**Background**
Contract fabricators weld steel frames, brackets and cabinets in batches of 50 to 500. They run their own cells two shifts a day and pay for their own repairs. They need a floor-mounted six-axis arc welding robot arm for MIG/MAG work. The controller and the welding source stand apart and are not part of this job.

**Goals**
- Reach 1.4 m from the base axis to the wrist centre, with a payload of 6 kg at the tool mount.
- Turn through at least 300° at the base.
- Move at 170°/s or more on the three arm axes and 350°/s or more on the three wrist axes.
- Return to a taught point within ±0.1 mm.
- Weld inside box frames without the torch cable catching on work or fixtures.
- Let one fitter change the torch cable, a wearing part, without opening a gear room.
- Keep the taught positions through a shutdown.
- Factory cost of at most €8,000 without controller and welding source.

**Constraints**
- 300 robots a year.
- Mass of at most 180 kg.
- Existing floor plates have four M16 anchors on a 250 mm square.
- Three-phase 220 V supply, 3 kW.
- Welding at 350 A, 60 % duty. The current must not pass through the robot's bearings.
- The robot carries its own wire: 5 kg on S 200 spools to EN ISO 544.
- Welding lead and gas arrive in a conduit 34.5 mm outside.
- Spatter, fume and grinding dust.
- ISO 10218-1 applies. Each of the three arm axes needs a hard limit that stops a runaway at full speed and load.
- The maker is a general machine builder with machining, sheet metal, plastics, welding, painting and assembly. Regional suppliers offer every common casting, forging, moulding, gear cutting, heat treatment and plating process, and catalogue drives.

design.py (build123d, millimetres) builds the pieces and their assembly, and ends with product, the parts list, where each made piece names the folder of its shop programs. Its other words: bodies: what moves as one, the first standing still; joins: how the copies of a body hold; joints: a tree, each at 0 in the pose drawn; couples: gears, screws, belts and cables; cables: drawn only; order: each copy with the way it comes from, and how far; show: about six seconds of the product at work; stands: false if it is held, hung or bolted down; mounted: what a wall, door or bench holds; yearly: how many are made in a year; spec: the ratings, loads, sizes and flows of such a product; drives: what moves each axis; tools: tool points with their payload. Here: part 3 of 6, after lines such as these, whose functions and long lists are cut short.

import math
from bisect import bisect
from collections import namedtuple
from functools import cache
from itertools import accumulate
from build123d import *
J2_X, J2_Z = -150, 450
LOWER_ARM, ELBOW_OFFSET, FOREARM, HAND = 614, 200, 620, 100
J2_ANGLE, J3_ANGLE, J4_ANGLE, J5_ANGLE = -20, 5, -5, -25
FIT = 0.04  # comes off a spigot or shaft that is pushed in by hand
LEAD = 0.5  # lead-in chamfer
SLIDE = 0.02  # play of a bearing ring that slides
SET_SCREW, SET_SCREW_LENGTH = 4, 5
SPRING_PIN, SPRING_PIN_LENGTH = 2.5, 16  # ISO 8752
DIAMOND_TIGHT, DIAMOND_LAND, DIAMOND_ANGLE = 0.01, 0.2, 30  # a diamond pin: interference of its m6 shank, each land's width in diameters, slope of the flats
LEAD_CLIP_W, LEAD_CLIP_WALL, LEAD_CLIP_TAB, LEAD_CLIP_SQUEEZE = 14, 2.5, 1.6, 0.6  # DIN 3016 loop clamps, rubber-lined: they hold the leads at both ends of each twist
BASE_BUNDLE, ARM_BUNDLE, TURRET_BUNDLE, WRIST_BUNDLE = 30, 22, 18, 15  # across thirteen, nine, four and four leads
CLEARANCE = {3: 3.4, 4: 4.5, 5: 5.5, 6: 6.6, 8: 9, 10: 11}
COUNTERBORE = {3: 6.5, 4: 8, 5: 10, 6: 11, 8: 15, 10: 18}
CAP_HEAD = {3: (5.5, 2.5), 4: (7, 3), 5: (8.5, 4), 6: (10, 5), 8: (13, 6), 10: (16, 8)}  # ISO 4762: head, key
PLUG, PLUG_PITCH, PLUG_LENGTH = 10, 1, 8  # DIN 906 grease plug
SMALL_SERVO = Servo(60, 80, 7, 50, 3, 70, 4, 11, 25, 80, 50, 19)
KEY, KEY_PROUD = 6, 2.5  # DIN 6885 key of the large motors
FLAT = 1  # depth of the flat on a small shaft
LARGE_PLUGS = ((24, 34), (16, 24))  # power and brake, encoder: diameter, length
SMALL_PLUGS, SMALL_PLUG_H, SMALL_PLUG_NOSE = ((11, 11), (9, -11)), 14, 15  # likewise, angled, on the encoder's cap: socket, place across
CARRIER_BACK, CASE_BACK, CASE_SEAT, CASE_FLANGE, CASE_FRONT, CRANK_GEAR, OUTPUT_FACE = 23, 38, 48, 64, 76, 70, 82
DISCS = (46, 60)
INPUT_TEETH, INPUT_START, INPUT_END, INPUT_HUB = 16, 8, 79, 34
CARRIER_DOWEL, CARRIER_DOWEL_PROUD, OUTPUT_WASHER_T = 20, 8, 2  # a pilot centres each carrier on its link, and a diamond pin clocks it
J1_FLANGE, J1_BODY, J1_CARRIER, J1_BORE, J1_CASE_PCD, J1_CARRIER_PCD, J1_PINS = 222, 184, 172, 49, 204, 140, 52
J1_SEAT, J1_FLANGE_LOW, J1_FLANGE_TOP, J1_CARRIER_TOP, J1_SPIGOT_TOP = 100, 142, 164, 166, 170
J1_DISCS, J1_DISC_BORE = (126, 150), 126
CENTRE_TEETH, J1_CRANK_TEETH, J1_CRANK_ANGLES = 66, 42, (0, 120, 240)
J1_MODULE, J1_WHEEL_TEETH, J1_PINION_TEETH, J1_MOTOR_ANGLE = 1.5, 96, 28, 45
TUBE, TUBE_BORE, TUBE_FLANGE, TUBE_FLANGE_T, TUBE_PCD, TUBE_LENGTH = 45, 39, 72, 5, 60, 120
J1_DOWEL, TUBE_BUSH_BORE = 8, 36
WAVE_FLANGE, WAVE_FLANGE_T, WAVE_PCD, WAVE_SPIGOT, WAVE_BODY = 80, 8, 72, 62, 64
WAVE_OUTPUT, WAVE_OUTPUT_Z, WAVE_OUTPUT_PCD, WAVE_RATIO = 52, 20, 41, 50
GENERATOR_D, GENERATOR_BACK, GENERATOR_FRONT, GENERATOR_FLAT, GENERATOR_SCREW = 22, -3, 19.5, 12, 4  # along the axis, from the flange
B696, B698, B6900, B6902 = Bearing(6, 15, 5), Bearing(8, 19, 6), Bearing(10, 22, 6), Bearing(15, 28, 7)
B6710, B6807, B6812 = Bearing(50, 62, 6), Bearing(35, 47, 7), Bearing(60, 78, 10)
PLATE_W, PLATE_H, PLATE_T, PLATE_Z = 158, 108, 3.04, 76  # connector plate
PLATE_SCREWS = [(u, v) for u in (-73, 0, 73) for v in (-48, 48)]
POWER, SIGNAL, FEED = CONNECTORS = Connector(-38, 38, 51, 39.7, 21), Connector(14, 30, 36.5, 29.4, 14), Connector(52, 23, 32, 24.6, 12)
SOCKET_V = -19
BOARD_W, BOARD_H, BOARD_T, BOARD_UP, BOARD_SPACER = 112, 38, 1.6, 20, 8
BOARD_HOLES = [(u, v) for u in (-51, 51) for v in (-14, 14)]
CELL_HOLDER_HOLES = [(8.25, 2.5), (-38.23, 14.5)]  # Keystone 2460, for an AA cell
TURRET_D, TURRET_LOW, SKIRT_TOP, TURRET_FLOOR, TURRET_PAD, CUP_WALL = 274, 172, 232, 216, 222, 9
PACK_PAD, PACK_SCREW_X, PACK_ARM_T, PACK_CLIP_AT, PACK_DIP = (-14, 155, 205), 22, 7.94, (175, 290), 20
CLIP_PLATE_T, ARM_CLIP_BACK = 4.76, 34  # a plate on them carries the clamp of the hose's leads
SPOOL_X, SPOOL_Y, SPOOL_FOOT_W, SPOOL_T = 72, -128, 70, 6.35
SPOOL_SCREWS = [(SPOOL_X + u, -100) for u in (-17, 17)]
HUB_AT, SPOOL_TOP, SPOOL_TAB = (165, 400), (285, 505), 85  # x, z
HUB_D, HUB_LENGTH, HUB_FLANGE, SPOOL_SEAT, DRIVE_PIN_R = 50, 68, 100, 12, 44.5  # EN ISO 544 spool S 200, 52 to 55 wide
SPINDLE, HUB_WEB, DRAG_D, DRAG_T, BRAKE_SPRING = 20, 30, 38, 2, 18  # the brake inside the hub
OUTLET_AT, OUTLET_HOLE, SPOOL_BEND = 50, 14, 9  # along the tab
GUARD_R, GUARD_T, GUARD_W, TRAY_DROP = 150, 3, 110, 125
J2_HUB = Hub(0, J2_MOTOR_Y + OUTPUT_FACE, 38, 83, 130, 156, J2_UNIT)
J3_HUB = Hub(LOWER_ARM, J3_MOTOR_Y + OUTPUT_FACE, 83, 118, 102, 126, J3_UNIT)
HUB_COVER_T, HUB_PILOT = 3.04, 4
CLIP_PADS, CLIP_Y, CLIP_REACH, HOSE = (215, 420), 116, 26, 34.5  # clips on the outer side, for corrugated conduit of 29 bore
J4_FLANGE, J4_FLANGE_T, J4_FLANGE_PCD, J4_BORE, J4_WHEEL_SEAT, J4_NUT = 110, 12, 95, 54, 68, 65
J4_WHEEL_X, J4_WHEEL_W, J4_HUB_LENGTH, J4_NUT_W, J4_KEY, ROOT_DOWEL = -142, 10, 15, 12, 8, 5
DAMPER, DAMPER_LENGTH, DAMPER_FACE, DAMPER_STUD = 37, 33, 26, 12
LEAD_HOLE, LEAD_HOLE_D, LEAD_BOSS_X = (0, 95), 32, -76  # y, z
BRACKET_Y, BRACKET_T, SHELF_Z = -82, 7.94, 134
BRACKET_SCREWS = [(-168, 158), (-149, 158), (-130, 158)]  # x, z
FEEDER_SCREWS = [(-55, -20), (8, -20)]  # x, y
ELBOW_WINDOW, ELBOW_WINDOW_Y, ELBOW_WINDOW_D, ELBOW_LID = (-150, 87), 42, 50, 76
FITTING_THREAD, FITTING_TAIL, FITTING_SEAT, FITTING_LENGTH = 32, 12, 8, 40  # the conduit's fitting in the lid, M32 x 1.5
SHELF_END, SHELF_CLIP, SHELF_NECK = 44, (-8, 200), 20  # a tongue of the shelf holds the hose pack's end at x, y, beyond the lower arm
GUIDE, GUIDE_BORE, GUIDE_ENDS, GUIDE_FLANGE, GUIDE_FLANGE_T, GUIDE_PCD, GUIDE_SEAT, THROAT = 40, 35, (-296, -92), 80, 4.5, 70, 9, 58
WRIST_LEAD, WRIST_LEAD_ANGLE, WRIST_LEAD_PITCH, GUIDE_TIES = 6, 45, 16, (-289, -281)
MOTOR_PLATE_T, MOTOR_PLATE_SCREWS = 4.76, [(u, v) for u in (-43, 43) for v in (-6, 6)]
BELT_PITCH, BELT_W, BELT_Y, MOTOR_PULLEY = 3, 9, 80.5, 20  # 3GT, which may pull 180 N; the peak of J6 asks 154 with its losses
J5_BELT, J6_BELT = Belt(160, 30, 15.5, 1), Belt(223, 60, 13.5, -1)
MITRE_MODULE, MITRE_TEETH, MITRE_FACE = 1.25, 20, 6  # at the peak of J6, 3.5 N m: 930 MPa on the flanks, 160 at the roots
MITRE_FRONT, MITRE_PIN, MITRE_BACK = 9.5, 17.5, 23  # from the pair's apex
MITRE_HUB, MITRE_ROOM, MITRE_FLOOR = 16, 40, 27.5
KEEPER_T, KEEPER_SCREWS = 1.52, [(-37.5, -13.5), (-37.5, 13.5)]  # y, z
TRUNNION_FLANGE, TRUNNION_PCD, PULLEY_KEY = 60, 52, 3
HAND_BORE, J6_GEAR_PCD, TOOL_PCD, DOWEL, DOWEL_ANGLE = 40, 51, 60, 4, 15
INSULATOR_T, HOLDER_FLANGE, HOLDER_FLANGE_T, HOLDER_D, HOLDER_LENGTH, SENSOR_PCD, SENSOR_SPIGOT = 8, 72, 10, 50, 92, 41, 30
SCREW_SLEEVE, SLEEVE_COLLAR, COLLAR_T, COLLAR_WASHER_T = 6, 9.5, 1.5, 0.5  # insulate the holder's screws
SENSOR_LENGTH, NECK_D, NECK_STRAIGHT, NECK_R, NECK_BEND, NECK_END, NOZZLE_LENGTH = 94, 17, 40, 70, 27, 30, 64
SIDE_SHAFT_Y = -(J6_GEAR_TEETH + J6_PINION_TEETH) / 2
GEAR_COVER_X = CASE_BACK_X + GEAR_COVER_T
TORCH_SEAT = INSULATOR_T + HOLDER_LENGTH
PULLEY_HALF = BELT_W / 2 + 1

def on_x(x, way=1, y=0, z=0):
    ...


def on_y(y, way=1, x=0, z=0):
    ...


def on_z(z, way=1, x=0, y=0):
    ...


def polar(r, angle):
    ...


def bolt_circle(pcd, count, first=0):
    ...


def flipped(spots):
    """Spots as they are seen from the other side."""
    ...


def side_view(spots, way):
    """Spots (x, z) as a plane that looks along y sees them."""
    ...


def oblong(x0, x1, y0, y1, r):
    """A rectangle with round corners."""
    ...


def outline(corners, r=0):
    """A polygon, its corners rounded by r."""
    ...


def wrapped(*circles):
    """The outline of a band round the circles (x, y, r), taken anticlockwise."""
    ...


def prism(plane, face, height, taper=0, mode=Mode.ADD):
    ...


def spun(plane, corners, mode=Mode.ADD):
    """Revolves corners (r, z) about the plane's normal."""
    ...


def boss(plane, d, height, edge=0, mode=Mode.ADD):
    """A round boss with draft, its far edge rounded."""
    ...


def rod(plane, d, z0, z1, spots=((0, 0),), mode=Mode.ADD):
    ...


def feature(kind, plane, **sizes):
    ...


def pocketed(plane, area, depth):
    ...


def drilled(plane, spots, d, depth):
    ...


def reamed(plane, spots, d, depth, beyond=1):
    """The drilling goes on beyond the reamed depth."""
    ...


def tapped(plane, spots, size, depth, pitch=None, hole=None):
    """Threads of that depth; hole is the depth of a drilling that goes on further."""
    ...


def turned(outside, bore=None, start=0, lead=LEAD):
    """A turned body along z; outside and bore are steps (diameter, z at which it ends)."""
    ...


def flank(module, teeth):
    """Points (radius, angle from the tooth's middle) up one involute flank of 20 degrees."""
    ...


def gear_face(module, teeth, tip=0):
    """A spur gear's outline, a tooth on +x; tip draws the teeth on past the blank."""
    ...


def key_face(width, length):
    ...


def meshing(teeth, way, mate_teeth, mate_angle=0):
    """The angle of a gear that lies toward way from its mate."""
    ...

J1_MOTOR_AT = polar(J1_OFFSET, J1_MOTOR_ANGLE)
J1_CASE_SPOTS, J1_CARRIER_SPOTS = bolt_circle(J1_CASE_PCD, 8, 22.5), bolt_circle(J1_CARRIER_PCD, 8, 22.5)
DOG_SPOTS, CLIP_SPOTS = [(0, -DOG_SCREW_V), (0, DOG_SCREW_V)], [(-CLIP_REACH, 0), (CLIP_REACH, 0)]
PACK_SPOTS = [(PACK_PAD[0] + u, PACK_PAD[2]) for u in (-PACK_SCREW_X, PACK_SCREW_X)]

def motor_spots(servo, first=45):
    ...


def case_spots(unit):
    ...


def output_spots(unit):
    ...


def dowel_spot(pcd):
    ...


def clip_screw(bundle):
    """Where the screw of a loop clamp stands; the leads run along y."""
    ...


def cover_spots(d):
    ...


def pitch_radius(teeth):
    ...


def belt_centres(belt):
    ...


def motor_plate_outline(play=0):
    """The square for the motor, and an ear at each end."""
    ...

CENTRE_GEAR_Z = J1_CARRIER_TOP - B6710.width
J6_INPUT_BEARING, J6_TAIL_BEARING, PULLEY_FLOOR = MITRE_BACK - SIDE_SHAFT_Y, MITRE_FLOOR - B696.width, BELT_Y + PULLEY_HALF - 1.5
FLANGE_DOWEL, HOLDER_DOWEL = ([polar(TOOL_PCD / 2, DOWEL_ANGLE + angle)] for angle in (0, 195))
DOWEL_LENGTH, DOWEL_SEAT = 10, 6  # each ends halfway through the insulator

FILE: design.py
def make_torch_holder():
    back = on_z(INSULATOR_T, -1)
    with BuildPart() as holder:
        turned([(HOLDER_FLANGE, INSULATOR_T + HOLDER_FLANGE_T), (HOLDER_D, TORCH_SEAT)], [(HAND_BORE + 1, TORCH_SEAT - 12), (SENSOR_SPIGOT, TORCH_SEAT)], INSULATOR_T, lead=1)
        drilled(back, bolt_circle(TOOL_PCD, 6), SCREW_SLEEVE, HOLDER_FLANGE_T + 0.5)
        reamed(back, flipped(HOLDER_DOWEL), DOWEL, DOWEL_SEAT)
        tapped(on_z(TORCH_SEAT), bolt_circle(SENSOR_PCD, 4, 45), 4, 8)
        reamed(on_z(TORCH_SEAT), dowel_spot(SENSOR_PCD), DOWEL, DOWEL_SEAT)
        for way in (-1, 1):
            pocketed(on_x(way * HOLDER_D / 2, way, z=TORCH_SEAT / 2 + 2), oblong(-14, 14, -26, 26, 7), 12)  # window to the cable's plug
    return holder.part


# ================================================================ Sheet metal

def with_holes(face, *holes):
    """The face less holes (spots, diameter) or (spots, width, length along x)."""
    with BuildSketch() as sketch:
        add(face)
        for spots, d, *length in holes:
            with Locations(*spots):
                if length:
                    SlotOverall(length[0], d, mode=Mode.SUBTRACT)
                else:
                    Circle(d / 2, mode=Mode.SUBTRACT)
    return sketch.face()


def sheet(plane, face, t):
    prism(plane, face, t)
    feature("sheet", plane, face=face, t=t)


def flanged(plane, t, v, way, face, turn, r):
    """A square flange from the line y = v, toward way (1 or -1 along y), folded up (turn 1) or down (-1).
    Its face is drawn from y = 0, where the bend ends, toward +y."""
    root = face.edges().sort_by(Axis.Y)[0].bounding_box()
    section = Face(Wire.make_polygon([(x, v, z) for x, z in [(root.min.X, 0), (root.max.X, 0), (root.max.X, t), (root.min.X, t)]]))
    line = Axis((0, v, t + r if turn > 0 else -r), (way * turn, 0, 0))
    lying = Pos(0, v) * (face if way > 0 else face.mirror(Plane.XZ))
    add([plane * Solid.revolve(section, 90, line), plane * Solid.extrude(lying, (0, 0, t)).rotate(line, 90)])
    feature("flange", plane, v=v, way=way, face=lying, turn=turn, r=r, x0=root.min.X, x1=root.max.X)

def tab(x0, x1, length, r=6):
    """A flange's face with its two free corners rounded."""
    with BuildSketch() as sketch:
        Polygon((x0, 0), (x1, 0), (x1, length), (x0, length), align=None)
        fillet(sketch.vertices().group_by(Axis.Y)[-1], r)
    return sketch.face()


def lid(d, *holes):
    with BuildPart() as plate:
        sheet(Plane.XY, with_holes(Face(Wire.make_circle(d / 2)), (cover_spots(d), CLEARANCE[4]), *holes), HUB_COVER_T)
    return plate.part


def make_shoulder_lid():
    return lid(J2_HUB.cover)


def make_elbow_lid():
    return lid(J3_HUB.cover)


def make_harness_lid():
    return lid(ELBOW_LID, ([(0, 0)], FITTING_THREAD + 0.3))


def make_clip_plate():
    screw, end = (clip_screw(ARM_BUNDLE)[0], -ARM_CLIP_BACK), -ARM_CLIP_BACK - LEAD_CLIP_W / 2 - 2
    half = CLIP_REACH + 9
    with BuildPart() as plate:
        blank = outline([(-half, 10), (-half, -10), (-10, -16), (-10, end), (screw[0] + 8, end), (half, -10), (half, 10)], 4)
        sheet(Plane.XY, with_holes(blank, (CLIP_SPOTS, CLEARANCE[5])), CLIP_PLATE_T)
        tapped(on_z(CLIP_PLATE_T), [screw], 5, CLIP_PLATE_T + 2)
    return plate.part


PACK_CLIP_SPOTS = [tuple(Vector(PACK_CLIP_AT) + Vector(polar(u, 90 - PACK_DIP)))[:2] for u, _ in CLIP_SPOTS]


def make_pack_arm():
    outside = PACK_PAD[1] + PACK_ARM_T
    with BuildPart() as arm:
        blank = wrapped(*((*spot, 18) for spot in PACK_SPOTS), *((*spot, 12) for spot in PACK_CLIP_SPOTS))
        sheet(on_y(outside, -1), with_holes(blank, (PACK_SPOTS, CLEARANCE[8])), PACK_ARM_T)
        tapped(on_y(outside), side_view(PACK_CLIP_SPOTS, 1), 5, PACK_ARM_T + 2)
    return arm.part


def socket_corners(connector):
    return [(a * connector.square / 2, b * connector.square / 2) for a in (-1, 1) for b in (-1, 1)]


SOCKET_SCREWS = [(connector.u + a, SOCKET_V + b) for connector in CONNECTORS for a, b in socket_corners(connector)]
SPACER_SPOTS = [(u, v + BOARD_UP) for u, v in BOARD_HOLES]


def make_connector_plate():
    with BuildPart() as plate:
        sockets = [([(connector.u, SOCKET_V)], connector.barrel + 0.5) for connector in CONNECTORS]
        sheet(Plane.XY, with_holes(oblong(-PLATE_W / 2, PLATE_W / 2, -PLATE_H / 2, PLATE_H / 2, 6), (PLATE_SCREWS, CLEARANCE[4]), *sockets), PLATE_T)
        tapped(on_z(PLATE_T), SOCKET_SCREWS, 3, PLATE_T + 1)
        drilled(on_z(PLATE_T), SPACER_SPOTS, 4.2, PLATE_T + 0.5)
    return plate.part


def make_motor_plate():
    with BuildPart() as plate:
        sheet(Plane.XY, with_holes(motor_plate_outline(), ([(0, 0)], SMALL_SERVO.spigot + 0.3), (MOTOR_PLATE_SCREWS, 4.8, 7.8)), MOTOR_PLATE_T)  # the slots tension the belt
        tapped(on_z(MOTOR_PLATE_T), motor_spots(SMALL_SERVO), 4, MOTOR_PLATE_T + 1.5)
    return plate.part


def make_bearing_keeper():
    """A fork that holds the outer rings on the side shaft against their shoulder."""
    (y, z), (_, far) = KEEPER_SCREWS
    with BuildPart() as keeper:
        blank = wrapped((y, z, 4), (y + 4, z + 7, 3), (y + 4, far - 7, 3), (y, far, 4))
        sheet(Plane.XY, with_holes(blank, (KEEPER_SCREWS, CLEARANCE[4]), ([(SIDE_SHAFT_Y, 0)], 14)), KEEPER_T)
    return keeper.part


def make_feeder_bracket():
    t, r, top = BRACKET_T, 12, SHELF_Z + 41
    bend, front, back = SHELF_Z + r, GEAR_COVER_X + 20, 30
    side = on_y(BRACKET_Y, -1)
    shelf_from, (x, y), half = BRACKET_Y + r, SHELF_CLIP, CLIP_REACH + 9
    with BuildPart() as bracket:
        leg = outline([(-179, bend + 1), (front - 9, bend + 1), (front - 6, bend), (back, bend), (back, top - 12), (back - 12, top - 6), (front + 30, top), (GEAR_COVER_X + 6, top), (GEAR_COVER_X, top - 6), (-179, top - 6)])
        sheet(side, with_holes(leg, (BRACKET_SCREWS, CLEARANCE[6])), t)
        with BuildSketch() as shelf:
            edge = [(back, shelf_from), (back, SHELF_END), (x + SHELF_NECK, SHELF_END + 20), (x + SHELF_NECK, y - 32), (x + half, y - 12), (x + half, y + 11),
                    (x - half, y + 11), (x - half, y - 12), (x - SHELF_NECK, y - 32), (x - SHELF_NECK, SHELF_END + 20), (x - SHELF_NECK - 20, SHELF_END), (front, SHELF_END), (front, shelf_from)]
            Polygon(*((u, v - shelf_from) for u, v in edge), align=None)
            fillet(shelf.vertices().filter_by_position(Axis.Y, 1, 999), 8)
        flanged(side, t, bend, -1, with_holes(shelf.face(), ([(u, v - shelf_from) for u, v in FEEDER_SCREWS], CLEARANCE[8], 24)), -1, r)
        tapped(on_z(SHELF_Z, 1, x, y), CLIP_SPOTS, 5, t + 2)
    return bracket.part


GUARD_SCREWS = [(HUB_AT[0] - 50, HUB_AT[1]), (HUB_AT[0] + 42, HUB_AT[1] + 42)]


def make_spool_arm():
    t, r = SPOOL_T, SPOOL_BEND
    side, low, (hub_x, hub_z), (top_x, top_z) = on_y(SPOOL_Y, -1), TURRET_PAD + t + r, HUB_AT, SPOOL_TOP
    left, right = SPOOL_X - SPOOL_FOOT_W / 2, SPOOL_X + SPOOL_FOOT_W / 2
    with BuildPart() as arm:
        upright = outline([(left, low), (right, low), (right, hub_z - 48), (hub_x + 22, hub_z - 36), (top_x + 20, top_z - 22), (top_x + 20, top_z),
                           (top_x - 20, top_z), (top_x - 20, top_z - 12), (hub_x + 6, hub_z + 40), (left + 26, hub_z + 34), (left, hub_z + 10)])
        sheet(side, with_holes(upright, ([HUB_AT], CLEARANCE[10])), t)
        foot_from = SPOOL_Y + r
        flanged(side, t, low, -1, with_holes(tab(left, right, -82 - foot_from), ([(x, y - foot_from) for x, y in SPOOL_SCREWS], CLEARANCE[8])), -1, r)
        flanged(side, t, top_z, 1, with_holes(tab(top_x - 20, top_x + 20, SPOOL_TAB), ([(top_x, OUTLET_AT)], OUTLET_HOLE + 0.3)), 1, r)  # wire outlet
        tapped(on_y(SPOOL_Y - t, -1), GUARD_SCREWS, 5, t + 2)
    return arm.part


def make_spool_guard():
    side, (hub_x, hub_z) = on_y(SPOOL_Y + GUARD_T, -1), HUB_AT
    on = lambda r, angle: tuple(Vector(HUB_AT) + Vector(polar(r, angle)))[:2]
    low, left, right = hub_z - TRAY_DROP, hub_x - 40, hub_x + 115
    with BuildPart() as guard:
        with BuildSketch() as back:
            with BuildLine():
                ThreePointArc(on(GUARD_R, 48), on(GUARD_R, 80), on(GUARD_R, 112))
                Polyline(on(GUARD_R, 112), (hub_x - 88, hub_z + 30), (hub_x - 62, hub_z - 22), (left, hub_z - 40), (left, low), (right, low), (right, low + 30),
                         (hub_x + 24, low + 70), (hub_x + 24, hub_z - 20), on(GUARD_R, 48))
            make_face()
        sheet(side, with_holes(back.face(), ([HUB_AT], 22), (GUARD_SCREWS, CLEARANCE[5])), GUARD_T)
        flanged(side, GUARD_T, low, -1, tab(left, right, GUARD_W, 20), 1, 2 * GUARD_T)  # tray under the spool
    return guard.part


def make_battery_board():
    with BuildPart() as board:
        prism(Plane.XY, with_holes(oblong(-BOARD_W / 2, BOARD_W / 2, -BOARD_H / 2, BOARD_H / 2, 2), (BOARD_HOLES, 3.2), (CELL_HOLDER_HOLES, 2.64)), BOARD_T)
    return board.part


# ================================================================ Bought pieces

def solid_of(corners):
    with BuildPart() as piece:
        spun(Plane.XY, corners)
    return piece.part


def hexagon(across_flats):
    return outline([polar(across_flats / math.sqrt(3), 60 * k) for k in range(6)])


@cache
def cap_screw(size, length):
    head, key = CAP_HEAD[size]
    with BuildPart() as screw:
        spun(Plane.XY, [(0, -length), (0.42 * size, -length), (size / 2, 0.08 * size - length), (size / 2, 0), (head / 2, 0), (head / 2, 0.9 * size), (head / 2 - 0.1 * size, size), (0, size)])
        prism(on_z(0.45 * size), hexagon(key), size, mode=Mode.SUBTRACT)
    return screw.part


@cache
def set_screw(size, length):
    with BuildPart() as screw:
        spun(Plane.XY, [(0, -length), (0.38 * size, -length), (size / 2, 0.12 * size - length), (size / 2, 0), (0, 0)])
        prism(on_z(-0.5 * size), hexagon(size / 2), size, mode=Mode.SUBTRACT)
    return screw.part


@cache
def plain_ring(bore, outside, width):
    return solid_of([(bore / 2, 0), (outside / 2, 0), (outside / 2, width), (bore / 2, width)])


@cache
def dowel(d, length):
    return solid_of([(0, 0), (d / 2 - 0.4, 0), (d / 2, 0.8), (d / 2, length - 0.8), (d / 2 - 0.4, length), (0, length)])


@cache
def diamond_pin(d, length, proud):
    """Its round shank is pressed in. Its head bears on two lands, toward y, and gives the mating hole room along x."""
    seat, shank, head, land = length - proud, (d + DIAMOND_TIGHT) / 2, (d - FIT) / 2, DIAMOND_LAND * d / 2
    edge, slope = math.sqrt(head ** 2 - land ** 2), math.tan(math.radians(DIAMOND_ANGLE))
    relief = [(land + edge * slope, 0), (land - slope, edge + 1), (d, edge + 1), (d, -edge - 1), (land - slope, -edge - 1)]
    with BuildPart() as pin:
        spun(Plane.XY, [(0, 0), (shank - 0.4, 0), (shank, 0.8), (shank, seat), (head, seat), (head, length - 0.8), (head - 0.4, length), (0, length)])
        for side in (-1, 1):
            prism(on_z(seat), outline([(side * x, y) for x, y in relief]), proud, mode=Mode.SUBTRACT)
    return pin.part


@cache
def parallel_key(width, height, length):
    with BuildPart() as key:
        prism(Plane.XY, key_face(width, length), height)
    return key.part


@cache
def circlip(size):
    inner, gap = size.groove / 2, size.shaft / 16
    with BuildPart() as ring:
        with BuildSketch() as flat:
            with Locations((0, 0.2 * size.back)):
                Circle(inner + 0.8 * size.back)
            Rectangle(2 * gap + 10, inner + size.lug, align=(Align.CENTER, Align.MAX))  # lugs
            Circle(inner + size.lug, mode=Mode.INTERSECT)
            Circle(inner, mode=Mode.SUBTRACT)
            Rectangle(2 * gap, size.shaft, align=(Align.CENTER, Align.MAX), mode=Mode.SUBTRACT)
            with Locations(*((side * (gap + 2.5), 3 - inner - size.lug) for side in (-1, 1))):
                Circle(1.25, mode=Mode.SUBTRACT)
        extrude(flat.sketch, size.t)
    return ring.part


@cache
def make_spring_pin():
    r, half = SPRING_PIN / 2, SPRING_PIN_LENGTH / 2
    with BuildPart() as pin:
        spun(Plane.XY, [(r - 0.5, -half), (r - 0.25, -half), (r, 0.5 - half), (r, half - 0.5), (r - 0.25, half), (r - 0.5, half)])
        Box(0.3, r, 2 * half, align=(Align.CENTER, Align.MAX, Align.CENTER), mode=Mode.SUBTRACT)
    return pin.part


def make_button_screw():
    with BuildPart() as screw:
        spun(Plane.XY, [(0, -10), (1.55, -10), (2, -9.5), (2, 0), (3.8, 0), (3.8, 0.35), (3.4, 0.9), (1.55, 2.2), (0, 2.2)])
        prism(on_z(0.9), hexagon(2.5), 2, mode=Mode.SUBTRACT)
    return screw.part


def race(bearing):
    return bearing.bore / 2 + (bearing.outside - bearing.bore) / 6


@cache
def inner_ring(bearing):
    return plain_ring(bearing.bore, 2 * race(bearing) - 0.06, bearing.width)


@cache
def outer_ring(bearing):
    """With the rolling elements and their shields."""
    r, outside, w = race(bearing), bearing.outside / 2, bearing.width
    lip = outside - (r - bearing.bore / 2)
    return solid_of([(r, 0.3), (lip, 0.3), (lip, 0), (outside, 0), (outside, w), (lip, w), (lip, w - 0.3), (r, w - 0.3)])


@cache
def lip_seal(seal):
    """The air side lies on z = 0."""
    r, outside, w = seal.bore / 2, seal.outside / 2, seal.width
    return solid_of([(r + 1, 0), (outside, 0), (outside, w), (outside - 1.3, w), (outside - 1.3, 1.4), (r + 2.2, 1.4), (r + 2.2, w - 1), (r + 0.6, w - 1), (r, w - 1.8), (r, w - 2.3), (r + 1, w - 3.5)])


@cache
def o_ring(bore):
    return Solid.make_torus(bore / 2 + 1, 1)


# ---- AC servo motors: the flange lies on z = 0, the shaft points up, the leads leave toward +x

def servo_levels(servo):
    """Where the magnets end, the brake begins and the encoder begins."""
    return -0.6 * servo.length, -0.68 * servo.length, -servo.length


def keyed_socket(d):
    with BuildSketch() as sketch:
        Circle(d / 2)
        Rectangle(d - 1, d, mode=Mode.INTERSECT)
    return sketch.face()


@cache
def angled_plug(d):
    """It stands on z = 0, over its socket."""
    with BuildPart() as plug:
        prism(on_z(1), oblong(-7, SMALL_PLUG_NOSE, -7, 7, 3), SMALL_PLUG_H)
        prism(Plane.XY, keyed_socket(d), 7, mode=Mode.SUBTRACT)
    return plug.part


def lead_ends(servo):
    """Where the power lead and the encoder's lead leave their plugs."""
    if servo is SMALL_SERVO:
        return [(SMALL_PLUG_NOSE, v, -servo.length - servo.cap_l - 1 - SMALL_PLUG_H / 2) for _, v in SMALL_PLUGS]
    (_, power), (_, encoder) = LARGE_PLUGS
    return [(0.6 * servo.frame + power, 0, -0.82 * servo.length), (servo.cap / 2 + 7 + encoder, 0, -servo.length - servo.cap_l / 2)]


@cache
def servo_case(servo):
    half, (magnets, brake, encoder) = servo.frame / 2, servo_levels(servo)
    bore, across = servo.shaft / 2 + 0.03, servo.pcd - CAP_HEAD[servo.screw][0] - 2
    with BuildPart() as case:
        with BuildSketch() as flange:
            Rectangle(servo.frame, servo.frame)
            Circle(servo.corner / 2, mode=Mode.INTERSECT)
        prism(on_z(0, -1), flange.face(), servo.flange)
        with BuildSketch() as stator:
            Rectangle(servo.frame, servo.frame)
            Rectangle(across, across, rotation=45, mode=Mode.INTERSECT)
        prism(on_z(-servo.flange, -1), stator.face(), servo.length - servo.flange)
        for side in range(4):  # cooling grooves
            face = Plane((*polar(half - 1.5, 90 * side), 0), x_dir=(0, 0, -1), z_dir=(*polar(1, 90 * side), 0))
            for v in (-0.27, -0.09, 0.09, 0.27):
                prism(face, oblong(servo.flange + 4, -brake, v * half - half / 22, v * half + half / 22, 1), 2, mode=Mode.SUBTRACT)
        rod(Plane.XY, servo.spigot - FIT, 0, servo.spigot_h)
        boss(on_z(encoder, -1), servo.cap, servo.cap_l, 4)
        if servo is SMALL_SERVO:
            for d, v in SMALL_PLUGS:
                prism(on_z(encoder - servo.cap_l, -1, y=v), keyed_socket(d), 7)
        else:  # both sockets
            prism(on_x(half - 2, z=0.82 * encoder), oblong(-half / 4, half / 4, -half / 5, half / 5, 2), 2 + half / 5)
            rod(on_x(0, z=encoder - servo.cap_l / 2), 13, servo.cap / 2 - 3, servo.cap / 2 + 7)
        rod(Plane.XY, CLEARANCE[servo.screw], -servo.flange, 0, motor_spots(servo), Mode.SUBTRACT)
        spun(Plane.XY, [(0, servo.spigot_h), (bore, servo.spigot_h), (bore, -servo.flange), (0.52 * half, -servo.flange), (0.52 * half, magnets), (bore, magnets), (bore, brake), (0.72 * half, brake),
                        (0.72 * half, encoder + 3), (bore, encoder + 3), (bore, encoder), (0.4 * servo.cap, encoder), (0.4 * servo.cap, encoder - servo.cap_l + 3), (0, encoder - servo.cap_l + 3)], Mode.SUBTRACT)
    return case.part


@cache
def round_plug(servo, lead):
    """A large motor's keyed metal plug, on its socket: a fluted coupling nut, the shell and its cable gland."""
    (d, length), (x, _, z) = LARGE_PLUGS[lead], lead_ends(servo)[lead]
    axis = on_x(x - length, z=z)
    with BuildPart() as plug:
        spun(axis, [(0, 0), (d / 2, 0), (d / 2, 0.4 * length), (d / 2 - 2, 0.45 * length), (d / 2 - 2, 0.8 * length), (d / 2 - 4, length), (0, length)])
        rod(axis, d / 6, 2, 0.45 * length, bolt_circle(d + d / 12, 10), Mode.SUBTRACT)
    return plug.part


@cache
def servo_rotor(servo):
    r, magnet, (magnets, _, encoder) = servo.shaft / 2, 0.25 * servo.frame, servo_levels(servo)
    with BuildPart() as rotor:
        spun(Plane.XY, [(0, encoder - 10), (r, encoder - 10), (r, magnets + 0.1), (magnet, magnets + 0.1), (magnet, -servo.flange - 0.1), (r, -servo.flange - 0.1), (r, servo.spigot_h + 1),
                        (r - FIT / 2, servo.spigot_h + 1), (r - FIT / 2, servo.shaft_l - LEAD), (r - LEAD, servo.shaft_l), (0, servo.shaft_l)])
        if servo is SMALL_SERVO:
            prism(on_x(r - FLAT), oblong(-r, r, servo.spigot_h + 2, servo.shaft_l + 3, 1), 2, mode=Mode.SUBTRACT)
        else:
            prism(on_x(r - 3, z=21), key_face(KEY - FIT, 24), 3 + KEY_PROUD)
            rod(Plane.XY, 5, servo.shaft_l - 14, servo.shaft_l, mode=Mode.SUBTRACT)
    return rotor.part


@cache
def servo_brake(servo):
    _, brake, encoder = servo_levels(servo)
    return solid_of([(servo.shaft / 2 + 0.5, encoder + 3), (0.35 * servo.frame, encoder + 3), (0.35 * servo.frame, brake - 9), (0.3 * servo.frame, brake - 9),
                     (0.3 * servo.frame, brake - 5), (0.35 * servo.frame, brake - 5), (0.35 * servo.frame, brake - 2), (servo.shaft / 2 + 0.5, brake - 2)])


@cache
def servo_encoder(servo):
    top, r = -servo.length, servo.shaft / 2 + 0.5
    return solid_of([(0, top - 15), (0.34 * servo.cap, top - 15), (0.34 * servo.cap, top), (r, top), (r, top - 11), (0, top - 11)])


# ---- Cycloidal reducers of J2 and J3, measured from the motor's flange

def crank_spots(unit):
    return bolt_circle(unit.crank_teeth + INPUT_TEETH, 2, 90)


def disc_bore(unit):
    return (unit.crank_teeth + INPUT_TEETH) / 2 + 9


def cycloid_case(unit):
    """With the pins and the two cycloid discs."""
    inside, barrel = unit.carrier / 2 + 0.05, (unit.body - FIT) / 2
    with BuildPart() as case:
        spun(Plane.XY, [(inside, CASE_BACK), (barrel - LEAD, CASE_BACK), (barrel, CASE_BACK + LEAD), (barrel, CASE_SEAT), (unit.flange / 2, CASE_SEAT), (unit.flange / 2, CASE_FLANGE),
                        (barrel, CASE_FLANGE), (barrel, CASE_FRONT), (inside, CASE_FRONT), (inside, DISCS[1]), (disc_bore(unit), DISCS[1]), (disc_bore(unit), DISCS[0]), (inside, DISCS[0])])
        rod(Plane.XY, CLEARANCE[unit.case_screw], CASE_SEAT, CASE_FLANGE, case_spots(unit), Mode.SUBTRACT)
    return case.part


def cycloid_carrier(unit):
    r, groove = (unit.carrier - FIT) / 2, unit.o_ring / 2
    with BuildPart() as carrier:
        spun(Plane.XY, [(19, CARRIER_BACK), (r, CARRIER_BACK), (r, OUTPUT_FACE), (groove + 2.6, OUTPUT_FACE), (groove + 2.6, OUTPUT_FACE - 1.6), (groove, OUTPUT_FACE - 1.6),
                        (groove, OUTPUT_FACE), (11, OUTPUT_FACE), (11, 44), (19, 44)])
        add(plain_ring(2 * disc_bore(unit) - 0.2, unit.body, DISCS[1] - DISCS[0] + 0.2).moved(Pos(0, 0, DISCS[0] - 0.1)), mode=Mode.SUBTRACT)
        rod(Plane.XY, unit.crank_teeth + 5, CRANK_GEAR - 0.1, OUTPUT_FACE, crank_spots(unit), Mode.SUBTRACT)
        rod(Plane.XY, 16.06, 46, CRANK_GEAR, crank_spots(unit), Mode.SUBTRACT)
        rod(Plane.XY, unit.out_screw, OUTPUT_FACE - 20, OUTPUT_FACE, output_spots(unit), Mode.SUBTRACT)
        rod(Plane.XY, unit.dowel, OUTPUT_FACE + CARRIER_DOWEL_PROUD - CARRIER_DOWEL, OUTPUT_FACE, dowel_spot(unit.out_pcd), Mode.SUBTRACT)
    return carrier.part


@cache
def crank(teeth, shaft_length, gap=0):
    """An eccentric shaft with its spur gear, which stands on z = 0."""
    with BuildPart() as piece:
        prism(Plane.XY, gear_face(1, teeth), 8)
        rod(Plane.XY, 16, -shaft_length - gap, 0)
    return piece.part


# ---- Hollow cycloidal reducer of J1

J1_CRANK_SPOTS = [polar((CENTRE_TEETH + J1_CRANK_TEETH) / 2, angle) for angle in J1_CRANK_ANGLES]


def make_j1_case():
    inside, barrel = J1_CARRIER / 2 + 0.05, (J1_BODY - FIT) / 2
    with BuildPart() as case:
        spun(Plane.XY, [(inside, J1_SEAT + 10), (barrel, J1_SEAT + 10), (barrel, J1_FLANGE_LOW), (J1_FLANGE / 2, J1_FLANGE_LOW), (J1_FLANGE / 2, J1_FLANGE_TOP), (barrel, J1_FLANGE_TOP),
                        (barrel, J1_SPIGOT_TOP - LEAD), (barrel - LEAD, J1_SPIGOT_TOP), (inside, J1_SPIGOT_TOP),
                        (inside, J1_DISCS[1]), (J1_DISC_BORE / 2, J1_DISCS[1]), (J1_DISC_BORE / 2, J1_DISCS[0]), (inside, J1_DISCS[0])])
        rod(Plane.XY, CLEARANCE[8], J1_FLANGE_LOW, J1_FLANGE_TOP, J1_CASE_SPOTS, Mode.SUBTRACT)
    return case.part


def make_j1_carrier():
    r, tube, seat = (J1_CARRIER - FIT) / 2, J1_SEAT + TUBE_FLANGE_T, (B6710.outside + SLIDE) / 2
    with BuildPart() as carrier:
        spun(Plane.XY, [(TUBE_FLANGE / 2, J1_SEAT), (r, J1_SEAT), (r, J1_CARRIER_TOP), (seat + LEAD, J1_CARRIER_TOP), (seat, J1_CARRIER_TOP - LEAD), (seat, CENTRE_GEAR_Z), (seat - 2, CENTRE_GEAR_Z),
                        (seat - 2, CENTRE_GEAR_Z - 2), (J1_BORE / 2, CENTRE_GEAR_Z - 2), (J1_BORE / 2, tube), (TUBE_FLANGE / 2, tube)])
        add(plain_ring(J1_DISC_BORE - 0.2, J1_BODY, J1_DISCS[1] - J1_DISCS[0] + 0.2).moved(Pos(0, 0, J1_DISCS[0] - 0.1)), mode=Mode.SUBTRACT)
        rod(Plane.XY, 16.06, J1_SEAT + 24, J1_CARRIER_TOP, J1_CRANK_SPOTS, Mode.SUBTRACT)
        rod(Plane.XY, 10, J1_SEAT, J1_SEAT + 23, J1_CARRIER_SPOTS, Mode.SUBTRACT)
        rod(Plane.XY, J1_DOWEL, J1_SEAT, J1_SEAT + CARRIER_DOWEL_PROUD + 2, dowel_spot(J1_CARRIER_PCD), Mode.SUBTRACT)
        rod(Plane.XY, 4, tube, tube + 10, bolt_circle(TUBE_PCD, 4), Mode.SUBTRACT)
    return carrier.part


# ---- Flat strain wave reducer of J4 and J5

@cache
def make_wave_housing():
    spigot, barrel = (WAVE_SPIGOT - FIT) / 2, (WAVE_BODY - FIT) / 2
    with BuildPart() as housing:
        spun(Plane.XY, [(11.05, -3), (spigot, -3), (spigot, 0), (WAVE_FLANGE / 2, 0), (WAVE_FLANGE / 2, WAVE_FLANGE_T), (barrel, WAVE_FLANGE_T), (barrel, 17),
                        (WAVE_OUTPUT / 2 + 0.03, 17), (WAVE_OUTPUT / 2 + 0.03, 5), (11.05, 5)])
        rod(Plane.XY, CLEARANCE[3], 0, WAVE_FLANGE_T, bolt_circle(WAVE_PCD, 8, 22.5), Mode.SUBTRACT)
    return housing.part


@cache
def make_wave_output():
    with BuildPart() as output:
        rod(Plane.XY, WAVE_OUTPUT - FIT, 5.05, WAVE_OUTPUT_Z)
        rod(Plane.XY, 22.1, 5, WAVE_OUTPUT_Z, mode=Mode.SUBTRACT)
        rod(Plane.XY, 4, WAVE_OUTPUT_Z - 9, WAVE_OUTPUT_Z, bolt_circle(WAVE_OUTPUT_PCD, 6), Mode.SUBTRACT)
    return output.part


@cache
def make_wave_generator():
    r = SMALL_SERVO.shaft / 2
    with BuildPart() as hub:
        rod(Plane.XY, GENERATOR_D, GENERATOR_BACK, GENERATOR_FRONT)
        rod(Plane.XY, 2 * r, GENERATOR_BACK, GENERATOR_FRONT, mode=Mode.SUBTRACT)
        prism(on_z(GENERATOR_BACK), outline([(r - FLAT + FIT, -r), (r + 1, -r), (r + 1, r), (r - FLAT + FIT, r)]), GENERATOR_FLAT - GENERATOR_BACK)  # the D bore takes the torque
        rod(on_x(0, z=GENERATOR_SCREW), SET_SCREW, 0, GENERATOR_D, mode=Mode.SUBTRACT)  # and a set screw the thrust, 60 N
    return hub.part


# ---- Belt drives and mitre gears

BELT_LAND, BELT_BACK = 0.38, 0.8
BELT_TOOTH = [(-1.05, 0), (-0.8, 0.6), (-0.4, 1.1), (0.4, 1.1), (0.8, 0.6), (1.05, 0)]  # along the belt, depth
PULLEY_HUB, PULLEY_BOSS = PULLEY_HALF + 6.5, 0.7


def belt_run(belt):
    """The two pitch radii, the lean of the straight runs, and their length."""
    big, small = pitch_radius(belt.pulley), pitch_radius(MOTOR_PULLEY)
    lean = math.asin((big - small) / belt_centres(belt))
    return big, small, lean, belt_centres(belt) * math.cos(lean)


def on_belt(belt, s, out):
    """The point s along the belt, clockwise from the top of the driven pulley, and out from its pitch line."""
    big, small, lean, run = belt_run(belt)
    s, wrap = s % (belt.teeth * BELT_PITCH), small * (math.pi - 2 * lean)
    if s < run:
        return (big + out) * math.sin(lean) + s * math.cos(lean), (big + out) * math.cos(lean) - s * math.sin(lean)
    if s < run + wrap:
        u, v = polar(small + out, 90 - math.degrees(lean + (s - run) / small))
        return u + belt_centres(belt), v
    if s < 2 * run + wrap:
        u, v = on_belt(belt, 2 * run + wrap - s, out)
        return u, -v
    return polar(big + out, math.degrees(lean - (s - 2 * run - wrap) / big) - 90)


def first_tooth(belt, pulley_angle):
    big, _, lean, _ = belt_run(belt)
    return big * (math.pi / 2 - lean - math.radians(pulley_angle)) % BELT_PITCH


def motor_pulley_angle(belt, pulley_angle):
    _, small, lean, run = belt_run(belt)
    return 90 - math.degrees(lean + (first_tooth(belt, pulley_angle) - run) % BELT_PITCH / small)


def timing_belt(belt, pulley_angle):
    big, small, _, _ = belt_run(belt)
    teeth = [on_belt(belt, first_tooth(belt, pulley_angle) + k * BELT_PITCH + u, -BELT_LAND - depth) for k in range(belt.teeth) for u, depth in BELT_TOOTH]
    back = wrapped((0, 0, big + BELT_BACK), (belt_centres(belt), 0, small + BELT_BACK))
    with BuildPart() as piece:
        prism(on_z(-BELT_W / 2), Face(back.outer_wire(), [Wire.make_polygon(teeth)]), BELT_W)
    return piece.part


def pulley_rim(teeth):
    """The belt's middle lies on z = 0."""
    pitch_r = pitch_radius(teeth)
    rim = [polar(pitch_r - BELT_LAND - 0.02 - 1.15 * depth, math.degrees((k * BELT_PITCH + 1.1 * u) / pitch_r)) for k in range(teeth) for u, depth in BELT_TOOTH]
    prism(on_z(-PULLEY_HALF), Face(Wire.make_polygon(rim)), 2 * PULLEY_HALF)


@cache
def pulley(teeth, bore):
    """The set screw points along x. The motor's pulley has a hub and flanges."""
    r, half = pitch_radius(teeth) - BELT_LAND - 0.02, PULLEY_HALF
    with BuildPart() as wheel:
        pulley_rim(teeth)
        if teeth == MOTOR_PULLEY:
            rod(Plane.XY, 2 * r + 4, half, half + 1)
            rod(Plane.XY, 2 * r + 4, -PULLEY_HUB, -half)
        else:
            rod(Plane.XY, bore + 2.5, -half - 1, half + PULLEY_BOSS)
        rod(Plane.XY, bore, -PULLEY_HUB, half + 1, mode=Mode.SUBTRACT)
        rod(on_x(0, z=pulley_screw_z(teeth)), SET_SCREW, 0, r + 3, mode=Mode.SUBTRACT)
    return wheel.part


def make_j6_pulley():
    """Keyed; the shaft's end screw clamps its hub against the bearing's inner ring."""
    back = J6_INPUT_BEARING + B6900.width - BELT_Y
    with BuildPart() as wheel:
        pulley_rim(J6_BELT.pulley)
        rod(Plane.XY, 15, back, 0)
        rod(Plane.XY, B6900.bore, back, PULLEY_HALF, mode=Mode.SUBTRACT)
        rod(Plane.XY, 15, PULLEY_FLOOR - BELT_Y, PULLEY_HALF, mode=Mode.SUBTRACT)
        prism(on_z(back), outline([(u, v * PULLEY_KEY / 2) for u, v in ((0, -1), (6.4, -1), (6.4, 1), (0, 1))]), PULLEY_HALF - back, mode=Mode.SUBTRACT)
    return wheel.part


def pulley_screw_z(teeth):
    return 3 - PULLEY_HUB if teeth == MOTOR_PULLEY else 0


@cache
def make_mitre_gear():
    """Lapped in pairs and shimmed into mesh; the apex lies at the origin."""
    m, slant, virtual = MITRE_MODULE, math.sqrt(0.5), MITRE_TEETH * math.sqrt(2)
    r = m * MITRE_TEETH / 2
    cone = r / slant
    side = [(cone - 1.7 * m, flank(m, virtual)[0][1]), *flank(m, virtual)]
    corners = [polar(radius, angle) for radius, angle in side] + [polar(radius, -angle) for radius, angle in side[::-1]]
    heel, toe = [Vector(r + (u - cone) * slant, v, r - (u - cone) * slant) for u, v in corners], 1 - MITRE_FACE / cone
    tooth = Solid.make_loft([Wire.make_polygon([p * part for p in heel]) for part in (toe, 1)], ruled=True)
    root = Vector(r - 1.25 * m * slant, r + 1.25 * m * slant)
    with BuildPart() as gear:
        spun(Plane.XY, [(B698.bore / 2, MITRE_FRONT), (6.4, MITRE_FRONT), tuple(root * (toe - 0.02))[:2], tuple(root * 1.02)[:2], (10, MITRE_PIN - 2), (MITRE_HUB / 2, MITRE_PIN - 2),
                        (MITRE_HUB / 2, MITRE_BACK - 2), (6, MITRE_BACK - 2), (6, MITRE_BACK), (B698.bore / 2, MITRE_BACK)])
        add([tooth.rotate(Axis.Z, 360 * k / MITRE_TEETH) for k in range(MITRE_TEETH)])
        rod(on_x(0, z=MITRE_PIN), SPRING_PIN, -MITRE_HUB, MITRE_HUB, mode=Mode.SUBTRACT)
    return gear.part


def make_lock_nut():
    with BuildPart() as nut:
        spun(Plane.XY, [(J4_NUT / 2, 0), (39.5, 0), (42.5, 1.7), (42.5, J4_NUT_W), (J4_NUT / 2, J4_NUT_W)])
        with PolarLocations(42.5, 4):
            Box(6, 7, 3 * J4_NUT_W, mode=Mode.SUBTRACT)
    return nut.part


# ---- Fittings

LUG_T, LUG_END, WASHER_T, KNOB_D = 2, 27, 1.6, 63
PACK_AT = (CLIP_REACH + 25, HOSE / 2 + 3)  # the second bore of a twin clip: aside, up


@cache
def make_grease_plug():
    return set_screw(PLUG, PLUG_LENGTH).moved(Location())


@cache
def make_buffer():
    return solid_of([(0, -18), (4, -18), (4, 0), (15, 0), (15, 12), (5, 15), (0, 15)])


def make_rear_buffer():
    return solid_of([(0, -18), (4, -18), (4, 0), (15, 0), (15, 9), (5, 12), (0, 12)])


@cache
def make_damper():
    """A hollow barrel of elastomer, on its screw."""
    face, waist, length = DAMPER_FACE / 2, DAMPER / 2, DAMPER_LENGTH
    with BuildPart() as damper:
        with BuildSketch(Plane.XZ):
            with BuildLine():
                ThreePointArc((face, 0), (waist, length / 2), (face, length))
                Line((face, length), (face - 5, length))
                ThreePointArc((face - 5, length), (waist - 5, length / 2 + 2), (face - 4, 5))
                Polyline((face - 4, 5), (0, 5), (0, -DAMPER_STUD), (3, -DAMPER_STUD), (3, 0), (face, 0))
            make_face()
        revolve(axis=Axis.Z)
    return damper.part


@cache
def make_tube_bush():
    r, seat = TUBE_BUSH_BORE / 2, TUBE_BORE / 2 + 0.04
    return solid_of([(r + 0.5, -16), (seat - 0.4, -16), (seat, -15), (seat, 0), (25, 0), (25, 3), (r + 3, 3), (r + 0.9, 2.1), (r, 0), (r, -15)])


def make_outlet_bush():
    """It keeps the live wire off the spool's arm, and takes the end of the wire's conduit."""
    r = OUTLET_HOLE / 2
    return solid_of([(4, -SPOOL_T - 9), (r, -SPOOL_T - 9), (r, 0), (11, 0), (11, 5), (8, 6), (8, 16), (5, 16), (5, 2), (1.5, 2), (1.5, -6)])


def make_outlet_nut():
    with BuildPart() as nut:
        prism(Plane.XY, with_holes(hexagon(19), ([(0, 0)], OUTLET_HOLE)), 6)
    return nut.part


def make_earth_lug():
    with BuildPart() as lug:
        prism(Plane.XY, with_holes(wrapped((0, 0, 7), (12, 0, 4)), ([(0, 0)], 8.4)), LUG_T)
        rod(on_x(0, z=4.5), 9, 12, LUG_END)
        rod(on_x(0, z=4.5), 7, 14, LUG_END, mode=Mode.SUBTRACT)
    return lug.part


@cache
def make_screw_sleeve():
    r = SCREW_SLEEVE / 2 - 0.05
    return solid_of([(2.1, 0.5 - HOLDER_FLANGE_T), (r, 0.5 - HOLDER_FLANGE_T), (r, 0), (SLEEVE_COLLAR / 2, 0), (SLEEVE_COLLAR / 2, COLLAR_T), (2.1, COLLAR_T)])


def make_lead_sleeve():
    r = LEAD_HOLE_D / 2
    return solid_of([(r - 2, -20), (r, -20), (r, 0), (r + 3, 0), (r + 3, 3), (r - 1, 3), (r - 2, 2)])

WRIST_LEAD_SPOTS = [polar((GUIDE + J4_BORE) / 4, WRIST_LEAD_ANGLE + WRIST_LEAD_PITCH * (k - 1.5)) for k in range(4)]
TIE_W, TIE_T = 4.8, 1.2


@cache
def make_cable_tie():
    """Drawn round the guide tube and the four leads on it."""
    loop = lambda out: wrapped((0, 0, GUIDE / 2 + out), *((u, v, WRIST_LEAD / 2 + out) for u, v in WRIST_LEAD_SPOTS))
    with BuildPart() as tie:
        prism(on_z(-TIE_W / 2), Face(loop(TIE_T).outer_wire(), [loop(0).outer_wire()]), TIE_W)
        prism(on_y(-GUIDE / 2 - TIE_T / 2, -1), oblong(-3.5, 3.5, -3.7, 3.7, 1), 5)  # head
    return tie.part


def make_eye_bolt():
    with BuildPart() as eye:
        spun(Plane.XY, [(0, -17), (5, -17), (5, 0), (12.5, 0), (12.5, 3), (6, 8), (0, 8)])
        add(on_y(0, z=22.5) * Solid.make_torus(17.5, 5))
    return eye.part


@cache
def make_hose_clip(twin=False):
    r = HOSE / 2
    with BuildPart() as clip:
        if twin:
            rod(on_y(0, 1, *PACK_AT), HOSE + 5, -9, 9)
            prism(Plane.XY, oblong(0, PACK_AT[0] + 4, -9, 9, 1), 2)
        prism(on_y(9, -1), wrapped((0, r, r + 2.5), (-r + 0.5, 3, 3), (r - 0.5, 3, 3)), 18)
        prism(Plane.XY, oblong(-CLIP_REACH - 7, CLIP_REACH + 7, -9, 9, 3), 2)
        rod(on_y(0, z=r + 0.5), HOSE, -10, 10, mode=Mode.SUBTRACT)
        if twin:
            rod(on_y(0, 1, *PACK_AT), HOSE, -10, 10, mode=Mode.SUBTRACT)
        rod(Plane.XY, CLEARANCE[5], -1, 3, CLIP_SPOTS, Mode.SUBTRACT)
    return clip.part


def clip_height(bundle):
    """Of the leads' middle over a loop clamp's seat."""
    return (bundle - LEAD_CLIP_SQUEEZE) / 2 + LEAD_CLIP_WALL


def lead_clip(bundle):
    """Drawn shut; its screw draws both ends of the band down on z = 0."""
    r, (screw, _), half = clip_height(bundle), clip_screw(bundle), LEAD_CLIP_W / 2
    with BuildPart() as clip:
        rod(on_y(0, z=r), 2 * r, -half, half)
        prism(Plane.XY, with_holes(oblong(-2, screw + 6, 1 - half, half - 1, 2), ([(screw, 0)], 5.3)), LEAD_CLIP_TAB)
        rod(on_y(0, z=r), bundle - LEAD_CLIP_SQUEEZE, -half, half, mode=Mode.SUBTRACT)
    return clip.part


def make_conduit_fitting():
    """Its locking clip catches in the conduit's corrugations"""
    r, thread = HOSE / 2, FITTING_THREAD / 2
    with BuildPart() as fitting:
        spun(Plane.XY, [(thread - 2, -FITTING_TAIL), (thread, -FITTING_TAIL), (thread, 0), (r + 4, 0), (r + 4, 18), (r + 5.5, 20), (r + 5.5, FITTING_LENGTH - 2), (r + 3.5, FITTING_LENGTH),
                        (r, FITTING_LENGTH), (r, FITTING_SEAT), (thread - 3, FITTING_SEAT), (thread - 3, 1 - FITTING_TAIL)])
        prism(Plane.XY, with_holes(hexagon(43), ([(0, 0)], HOSE + 2)), FITTING_SEAT)
    return fitting.part


def make_fitting_nut():
    with BuildPart() as nut:
        prism(Plane.XY, with_holes(hexagon(36), ([(0, 0)], FITTING_THREAD)), 5)
    return nut.part


SOCKET_FLANGE, SOCKET_BACK, PLUG_END = 3, 16, 58


def socket(connector):
    half = connector.flange / 2
    with BuildPart() as shell:
        prism(Plane.XY, with_holes(oblong(-half, half, -half, half, 4), (socket_corners(connector), 3.2)), SOCKET_FLANGE)
        rod(Plane.XY, connector.barrel, -SOCKET_BACK, 20)
        rod(Plane.XY, connector.barrel - 5, 6, 20, mode=Mode.SUBTRACT)
    return shell.part


def plug(connector):
    r, lead = connector.barrel / 2, connector.lead / 2
    with BuildPart() as shell:
        spun(Plane.XY, [(0, 6), (r - 2.5, 6), (r - 2.5, 20), (r, 20), (r, 9), (r + 3, 9), (r + 3, 26), (r, 28), (r, 42), (lead + 4, 47), (lead + 4, PLUG_END), (lead, PLUG_END), (lead, 40), (0, 40)])
        for side in (-1, 1):
            rod(on_x(0, y=side * (lead + 5), z=PLUG_END - 5), 7, -7, 7)  # the screws that draw its saddle onto the lead
    return shell.part


# ---- Spool hub with its brake, on z = 0. The spool turns the hub by a pin, and the knob turns with both, so nothing unwinds it.
# The spring presses with 110 N (wire 2.5, 32 long when free), which gives 0.9 N m, 10 N at the wire

KEYED_WASHER_Z = HUB_WEB + DRAG_T
BRAKE_NUT_Z, SPINDLE_FLAT, KNOB_THREAD, KNOB_DEPTH = KEYED_WASHER_Z + DRAG_T + BRAKE_SPRING, 8, 42, 12


def make_spool_spindle():
    r, end = SPINDLE / 2 - 0.05, KEYED_WASHER_Z + 8
    with BuildPart() as spindle:
        spun(Plane.XY, [(5, 0), (18, 0), (18, 4), (r, 4), (r, end), (5, end), (5, BRAKE_NUT_Z + 14), (0, BRAKE_NUT_Z + 14), (0, 22), (5, 22)])
        prism(on_x(SPINDLE_FLAT), oblong(-r, r, HUB_WEB, end + 2, 1), 3, mode=Mode.SUBTRACT)
    return spindle.part


def make_spool_hub():
    room, thread = DRAG_D / 2 + 1, HUB_LENGTH - KNOB_DEPTH - 3
    with BuildPart() as hub:
        spun(Plane.XY, [(SPINDLE / 2, 4), (18, 4), (18, 6), (HUB_FLANGE / 2, 6), (HUB_FLANGE / 2, SPOOL_SEAT), (HUB_D / 2, SPOOL_SEAT), (HUB_D / 2, HUB_LENGTH), (KNOB_THREAD / 2, HUB_LENGTH),
                        (KNOB_THREAD / 2, thread), (room, thread), (room, HUB_WEB), (SPINDLE / 2, HUB_WEB)])
        rod(Plane.XY, 9, SPOOL_SEAT, SPOOL_SEAT + 14, [(DRIVE_PIN_R, 0)])
    return hub.part


def make_keyed_washer():
    with BuildPart() as washer:
        add(plain_ring(SPINDLE, DRAG_D, DRAG_T))
        prism(on_x(SPINDLE_FLAT + 0.05), outline([(-8, 0), (8, 0), (8, DRAG_T), (-8, DRAG_T)]), 3)
    return washer.part


def make_brake_nut():
    with BuildPart() as nut:
        prism(Plane.XY, hexagon(16), 8.4)
        rod(Plane.XY, 30, 0, 2)
        rod(Plane.XY, 15, 0, 11.4)  # holds the nylon insert
        rod(Plane.XY, 10, 0, 12, mode=Mode.SUBTRACT)
    return nut.part


def make_spool_knob():
    r = KNOB_THREAD / 2
    with BuildPart() as knob:
        spun(Plane.XY, [(r - 4, -KNOB_DEPTH), (r, -KNOB_DEPTH), (r, 0), (KNOB_D / 2, 0), (KNOB_D / 2, 19), (KNOB_D / 2 - 5, 24), (0, 25), (0, 20), (r - 4, 20)])
        rod(Plane.XY, 18, 5, 26, bolt_circle(KNOB_D + 10, 7), Mode.SUBTRACT)
    return knob.part


# ---- Wire feeder, in the elbow's coordinates

FEED_ROLLS = [(x, ELBOW_OFFSET + z) for x in (-34, 12) for z in (-15.5, 15.5)]
FEEDER_WALL, FEEDER_TOP, FEEDER_OUTLET, FEEDER_INLET, FEEDER_BASE = 12, 260, -86, 70, 13
WELDING_STUD, GAS_NIPPLE, STUD_LENGTH = (28, 152), (40, 235), 22  # x, z
FEEDER_MOTOR, KNOB_SPOTS = on_y(36, 1, -10, ELBOW_OFFSET), [(-59, 24), (-16, 24)]


def make_feeder_frame():
    with BuildPart() as frame:
        prism(on_z(SHELF_Z), oblong(-70, 52, -34, 40, 6), FEEDER_BASE)
        prism(on_y(36, -1), oblong(-70, 52, SHELF_Z + 4, FEEDER_TOP, 10), 36 - FEEDER_WALL)
        for x in (-70, 36):
            prism(on_x(x), oblong(-16, 20, SHELF_Z + 4, ELBOW_OFFSET + 18, 6), 16)
        rod(on_x(0, z=ELBOW_OFFSET), 24, FEEDER_OUTLET, -60)
        rod(on_x(0, z=ELBOW_OFFSET), 16, 44, FEEDER_INLET)
        rod(on_y(36, 1, *WELDING_STUD), 10, 0, STUD_LENGTH)
        rod(on_y(36, 1, *GAS_NIPPLE), 7, 0, STUD_LENGTH)
        rod(on_x(0, z=ELBOW_OFFSET), 3, FEEDER_OUTLET, FEEDER_INLET, mode=Mode.SUBTRACT)
        rod(on_z(SHELF_Z), 8, 0, FEEDER_BASE, FEEDER_SCREWS, Mode.SUBTRACT)
        rod(on_z(FEEDER_TOP), 6, -14, 0, KNOB_SPOTS, Mode.SUBTRACT)
        rod(on_y(FEEDER_WALL, -1), 8, -10, 0, FEED_ROLLS, Mode.SUBTRACT)
        rod(FEEDER_MOTOR, 40, -8, 0, mode=Mode.SUBTRACT)
    return frame.part


def make_feeder_motor():
    return solid_of([(0, -8), (20, -8), (20, 0), (40, 0), (40, 22), (33, 26), (33, 84), (28, 90), (0, 90)])


def make_feed_rolls():
    with BuildPart() as rolls:
        prism(on_y(FEEDER_WALL, -1), oblong(-50, 28, ELBOW_OFFSET - 34, ELBOW_OFFSET + 34, 8), 2)
        for x, z in FEED_ROLLS:
            spun(on_y(FEEDER_WALL, -1, x, z), [(0, -10), (4, -10), (4, 0), (15, 0), (15, 11), (14.2, 12), (15, 13), (15, 18), (7, 18), (7, 24), (0, 24)])
    return rolls.part


@cache
def make_pressure_knob():
    return solid_of([(0, -12), (3, -12), (3, 0), (6, 0), (6, 6), (11, 8), (12, 48), (10, 51), (0, 51)])


# ---- Torch: its collision sensor stands on z = 0, and the neck bends toward +y

TORCH_PLUG, NUT_LENGTH, LINER = -66, 30, 5
NECK_START = SENSOR_LENGTH + NUT_LENGTH + NECK_STRAIGHT - 20
NECK_TIP = Pos(0, NECK_R, NECK_START) * Rot(-NECK_BEND, 0, 0) * Pos(0, -NECK_R, NECK_END)


def make_collision_sensor():
    r = LINER / 2
    with BuildPart() as sensor:
        spun(Plane.XY, [(r, TORCH_PLUG), (14, TORCH_PLUG), (14, -13), ((SENSOR_SPIGOT - FIT) / 2, -12), ((SENSOR_SPIGOT - FIT) / 2, 0), (27, 0), (27, 14), (29, 17), (29, 30), (27.5, 32), (29, 34), (29, 46),
                        (22, 52), (18, 84), (14, SENSOR_LENGTH), (r, SENSOR_LENGTH)])
        rod(on_y(0, z=23), 9, 26, 40)  # sets the force at which it gives way
        rod(Plane.XY, DOWEL, 0, DOWEL_LENGTH - DOWEL_SEAT + 1, dowel_spot(SENSOR_PCD), Mode.SUBTRACT)
        rod(Plane.XY, CLEARANCE[4], 0, 13, bolt_circle(SENSOR_PCD, 4, 45), Mode.SUBTRACT)
        rod(Plane.XY, COUNTERBORE[4], 13, SENSOR_LENGTH, bolt_circle(SENSOR_PCD, 4, 45), Mode.SUBTRACT)
    return sensor.part


def make_neck_nut():
    return solid_of([(NECK_D / 2, 0), (13, 0), (13, NUT_LENGTH - 9), (10, NUT_LENGTH), (NECK_D / 2, NUT_LENGTH)])


def make_swan_neck():
    with BuildPart() as neck:
        with BuildLine(Plane.YZ):
            straight = Line((0, SENSOR_LENGTH), (0, NECK_START))
            bend = JernArc(straight @ 1, straight % 1, NECK_R, -NECK_BEND)
            Line(bend @ 1, bend @ 1 + (bend % 1) * NECK_END)
        with BuildSketch(Plane.XY.offset(SENSOR_LENGTH)):
            Circle(NECK_D / 2)
            Circle(LINER / 2, mode=Mode.SUBTRACT)
        sweep()
    return neck.part


def make_nozzle_seat():
    return solid_of([(LINER / 2, 0), (10, 0), (11, 2), (11, 20), (9, 20), (9, 30), (LINER / 2, 30)])


def make_contact_tip():
    with BuildPart() as tip:
        spun(Plane.XY, [(LINER / 2, 30), (6.5, 30), (6.5, 48), (4, 50), (4, NOZZLE_LENGTH + 6), (2, NOZZLE_LENGTH + 10), (0.6, NOZZLE_LENGTH + 10), (0.6, 48), (LINER / 2, 46)])
        for across in (on_x(0, z=39), on_y(0, z=39)):
            rod(across, 3, -7, 7, mode=Mode.SUBTRACT)  # gas ports
    return tip.part


def make_gas_nozzle():
    return solid_of([(9, 20), (10.8, 20), (10.8, NOZZLE_LENGTH - 8), (9.3, NOZZLE_LENGTH + 12), (8, NOZZLE_LENGTH + 12), (9, NOZZLE_LENGTH - 8)])


# ================================================================ Places

TURRET = Location()
LOWER = Pos(J2_X, 0, J2_Z) * Rot(0, J2_ANGLE, 0)
ELBOW_PIVOT = LOWER * Pos(0, 0, LOWER_ARM)
ELBOW = ELBOW_PIVOT * Rot(0, J3_ANGLE, 0)
BARREL_AXIS = ELBOW * Pos(0, 0, ELBOW_OFFSET)
FORE = BARREL_AXIS * Rot(J4_ANGLE, 0, 0)
FORK = FORE * Pos(-FOREARM, 0, 0)
WRIST = FORK * Rot(0, J5_ANGLE, 0)
FLIP = Rot(180, 0, 0)


def at(frame, plane, angle=0):
    return frame * plane.location * Rot(0, 0, angle)


def up(place, z, angle=0):
    return place * Pos(0, 0, z) * Rot(0, 0, angle)


def spread(place, spots):
    return [place * Pos(u, v) for u, v in spots]


def point(frame, *p):
    return [round(v, 4) for v in (frame * Pos(*p)).position]


def way(frame, *v):
    return [round(c, 6) for c in ((frame * Pos(*(v or (0, 0, 1)))).position - frame.position).normalized()]


J1_MOTOR = at(TURRET, on_z(TURRET_PAD, 1, *J1_MOTOR_AT), J1_MOTOR_ANGLE + 270) * FLIP
J1_ROTOR = at(TURRET, on_z(TURRET_PAD, 1, *J1_MOTOR_AT), meshing(J1_PINION_TEETH, J1_MOTOR_ANGLE, J1_WHEEL_TEETH)) * FLIP
J1_CRANKS = [Pos(*spot, J1_CARRIER_TOP + 2) * Rot(0, 0, meshing(J1_CRANK_TEETH, angle, CENTRE_TEETH)) for spot, angle in zip(J1_CRANK_SPOTS, J1_CRANK_ANGLES)]
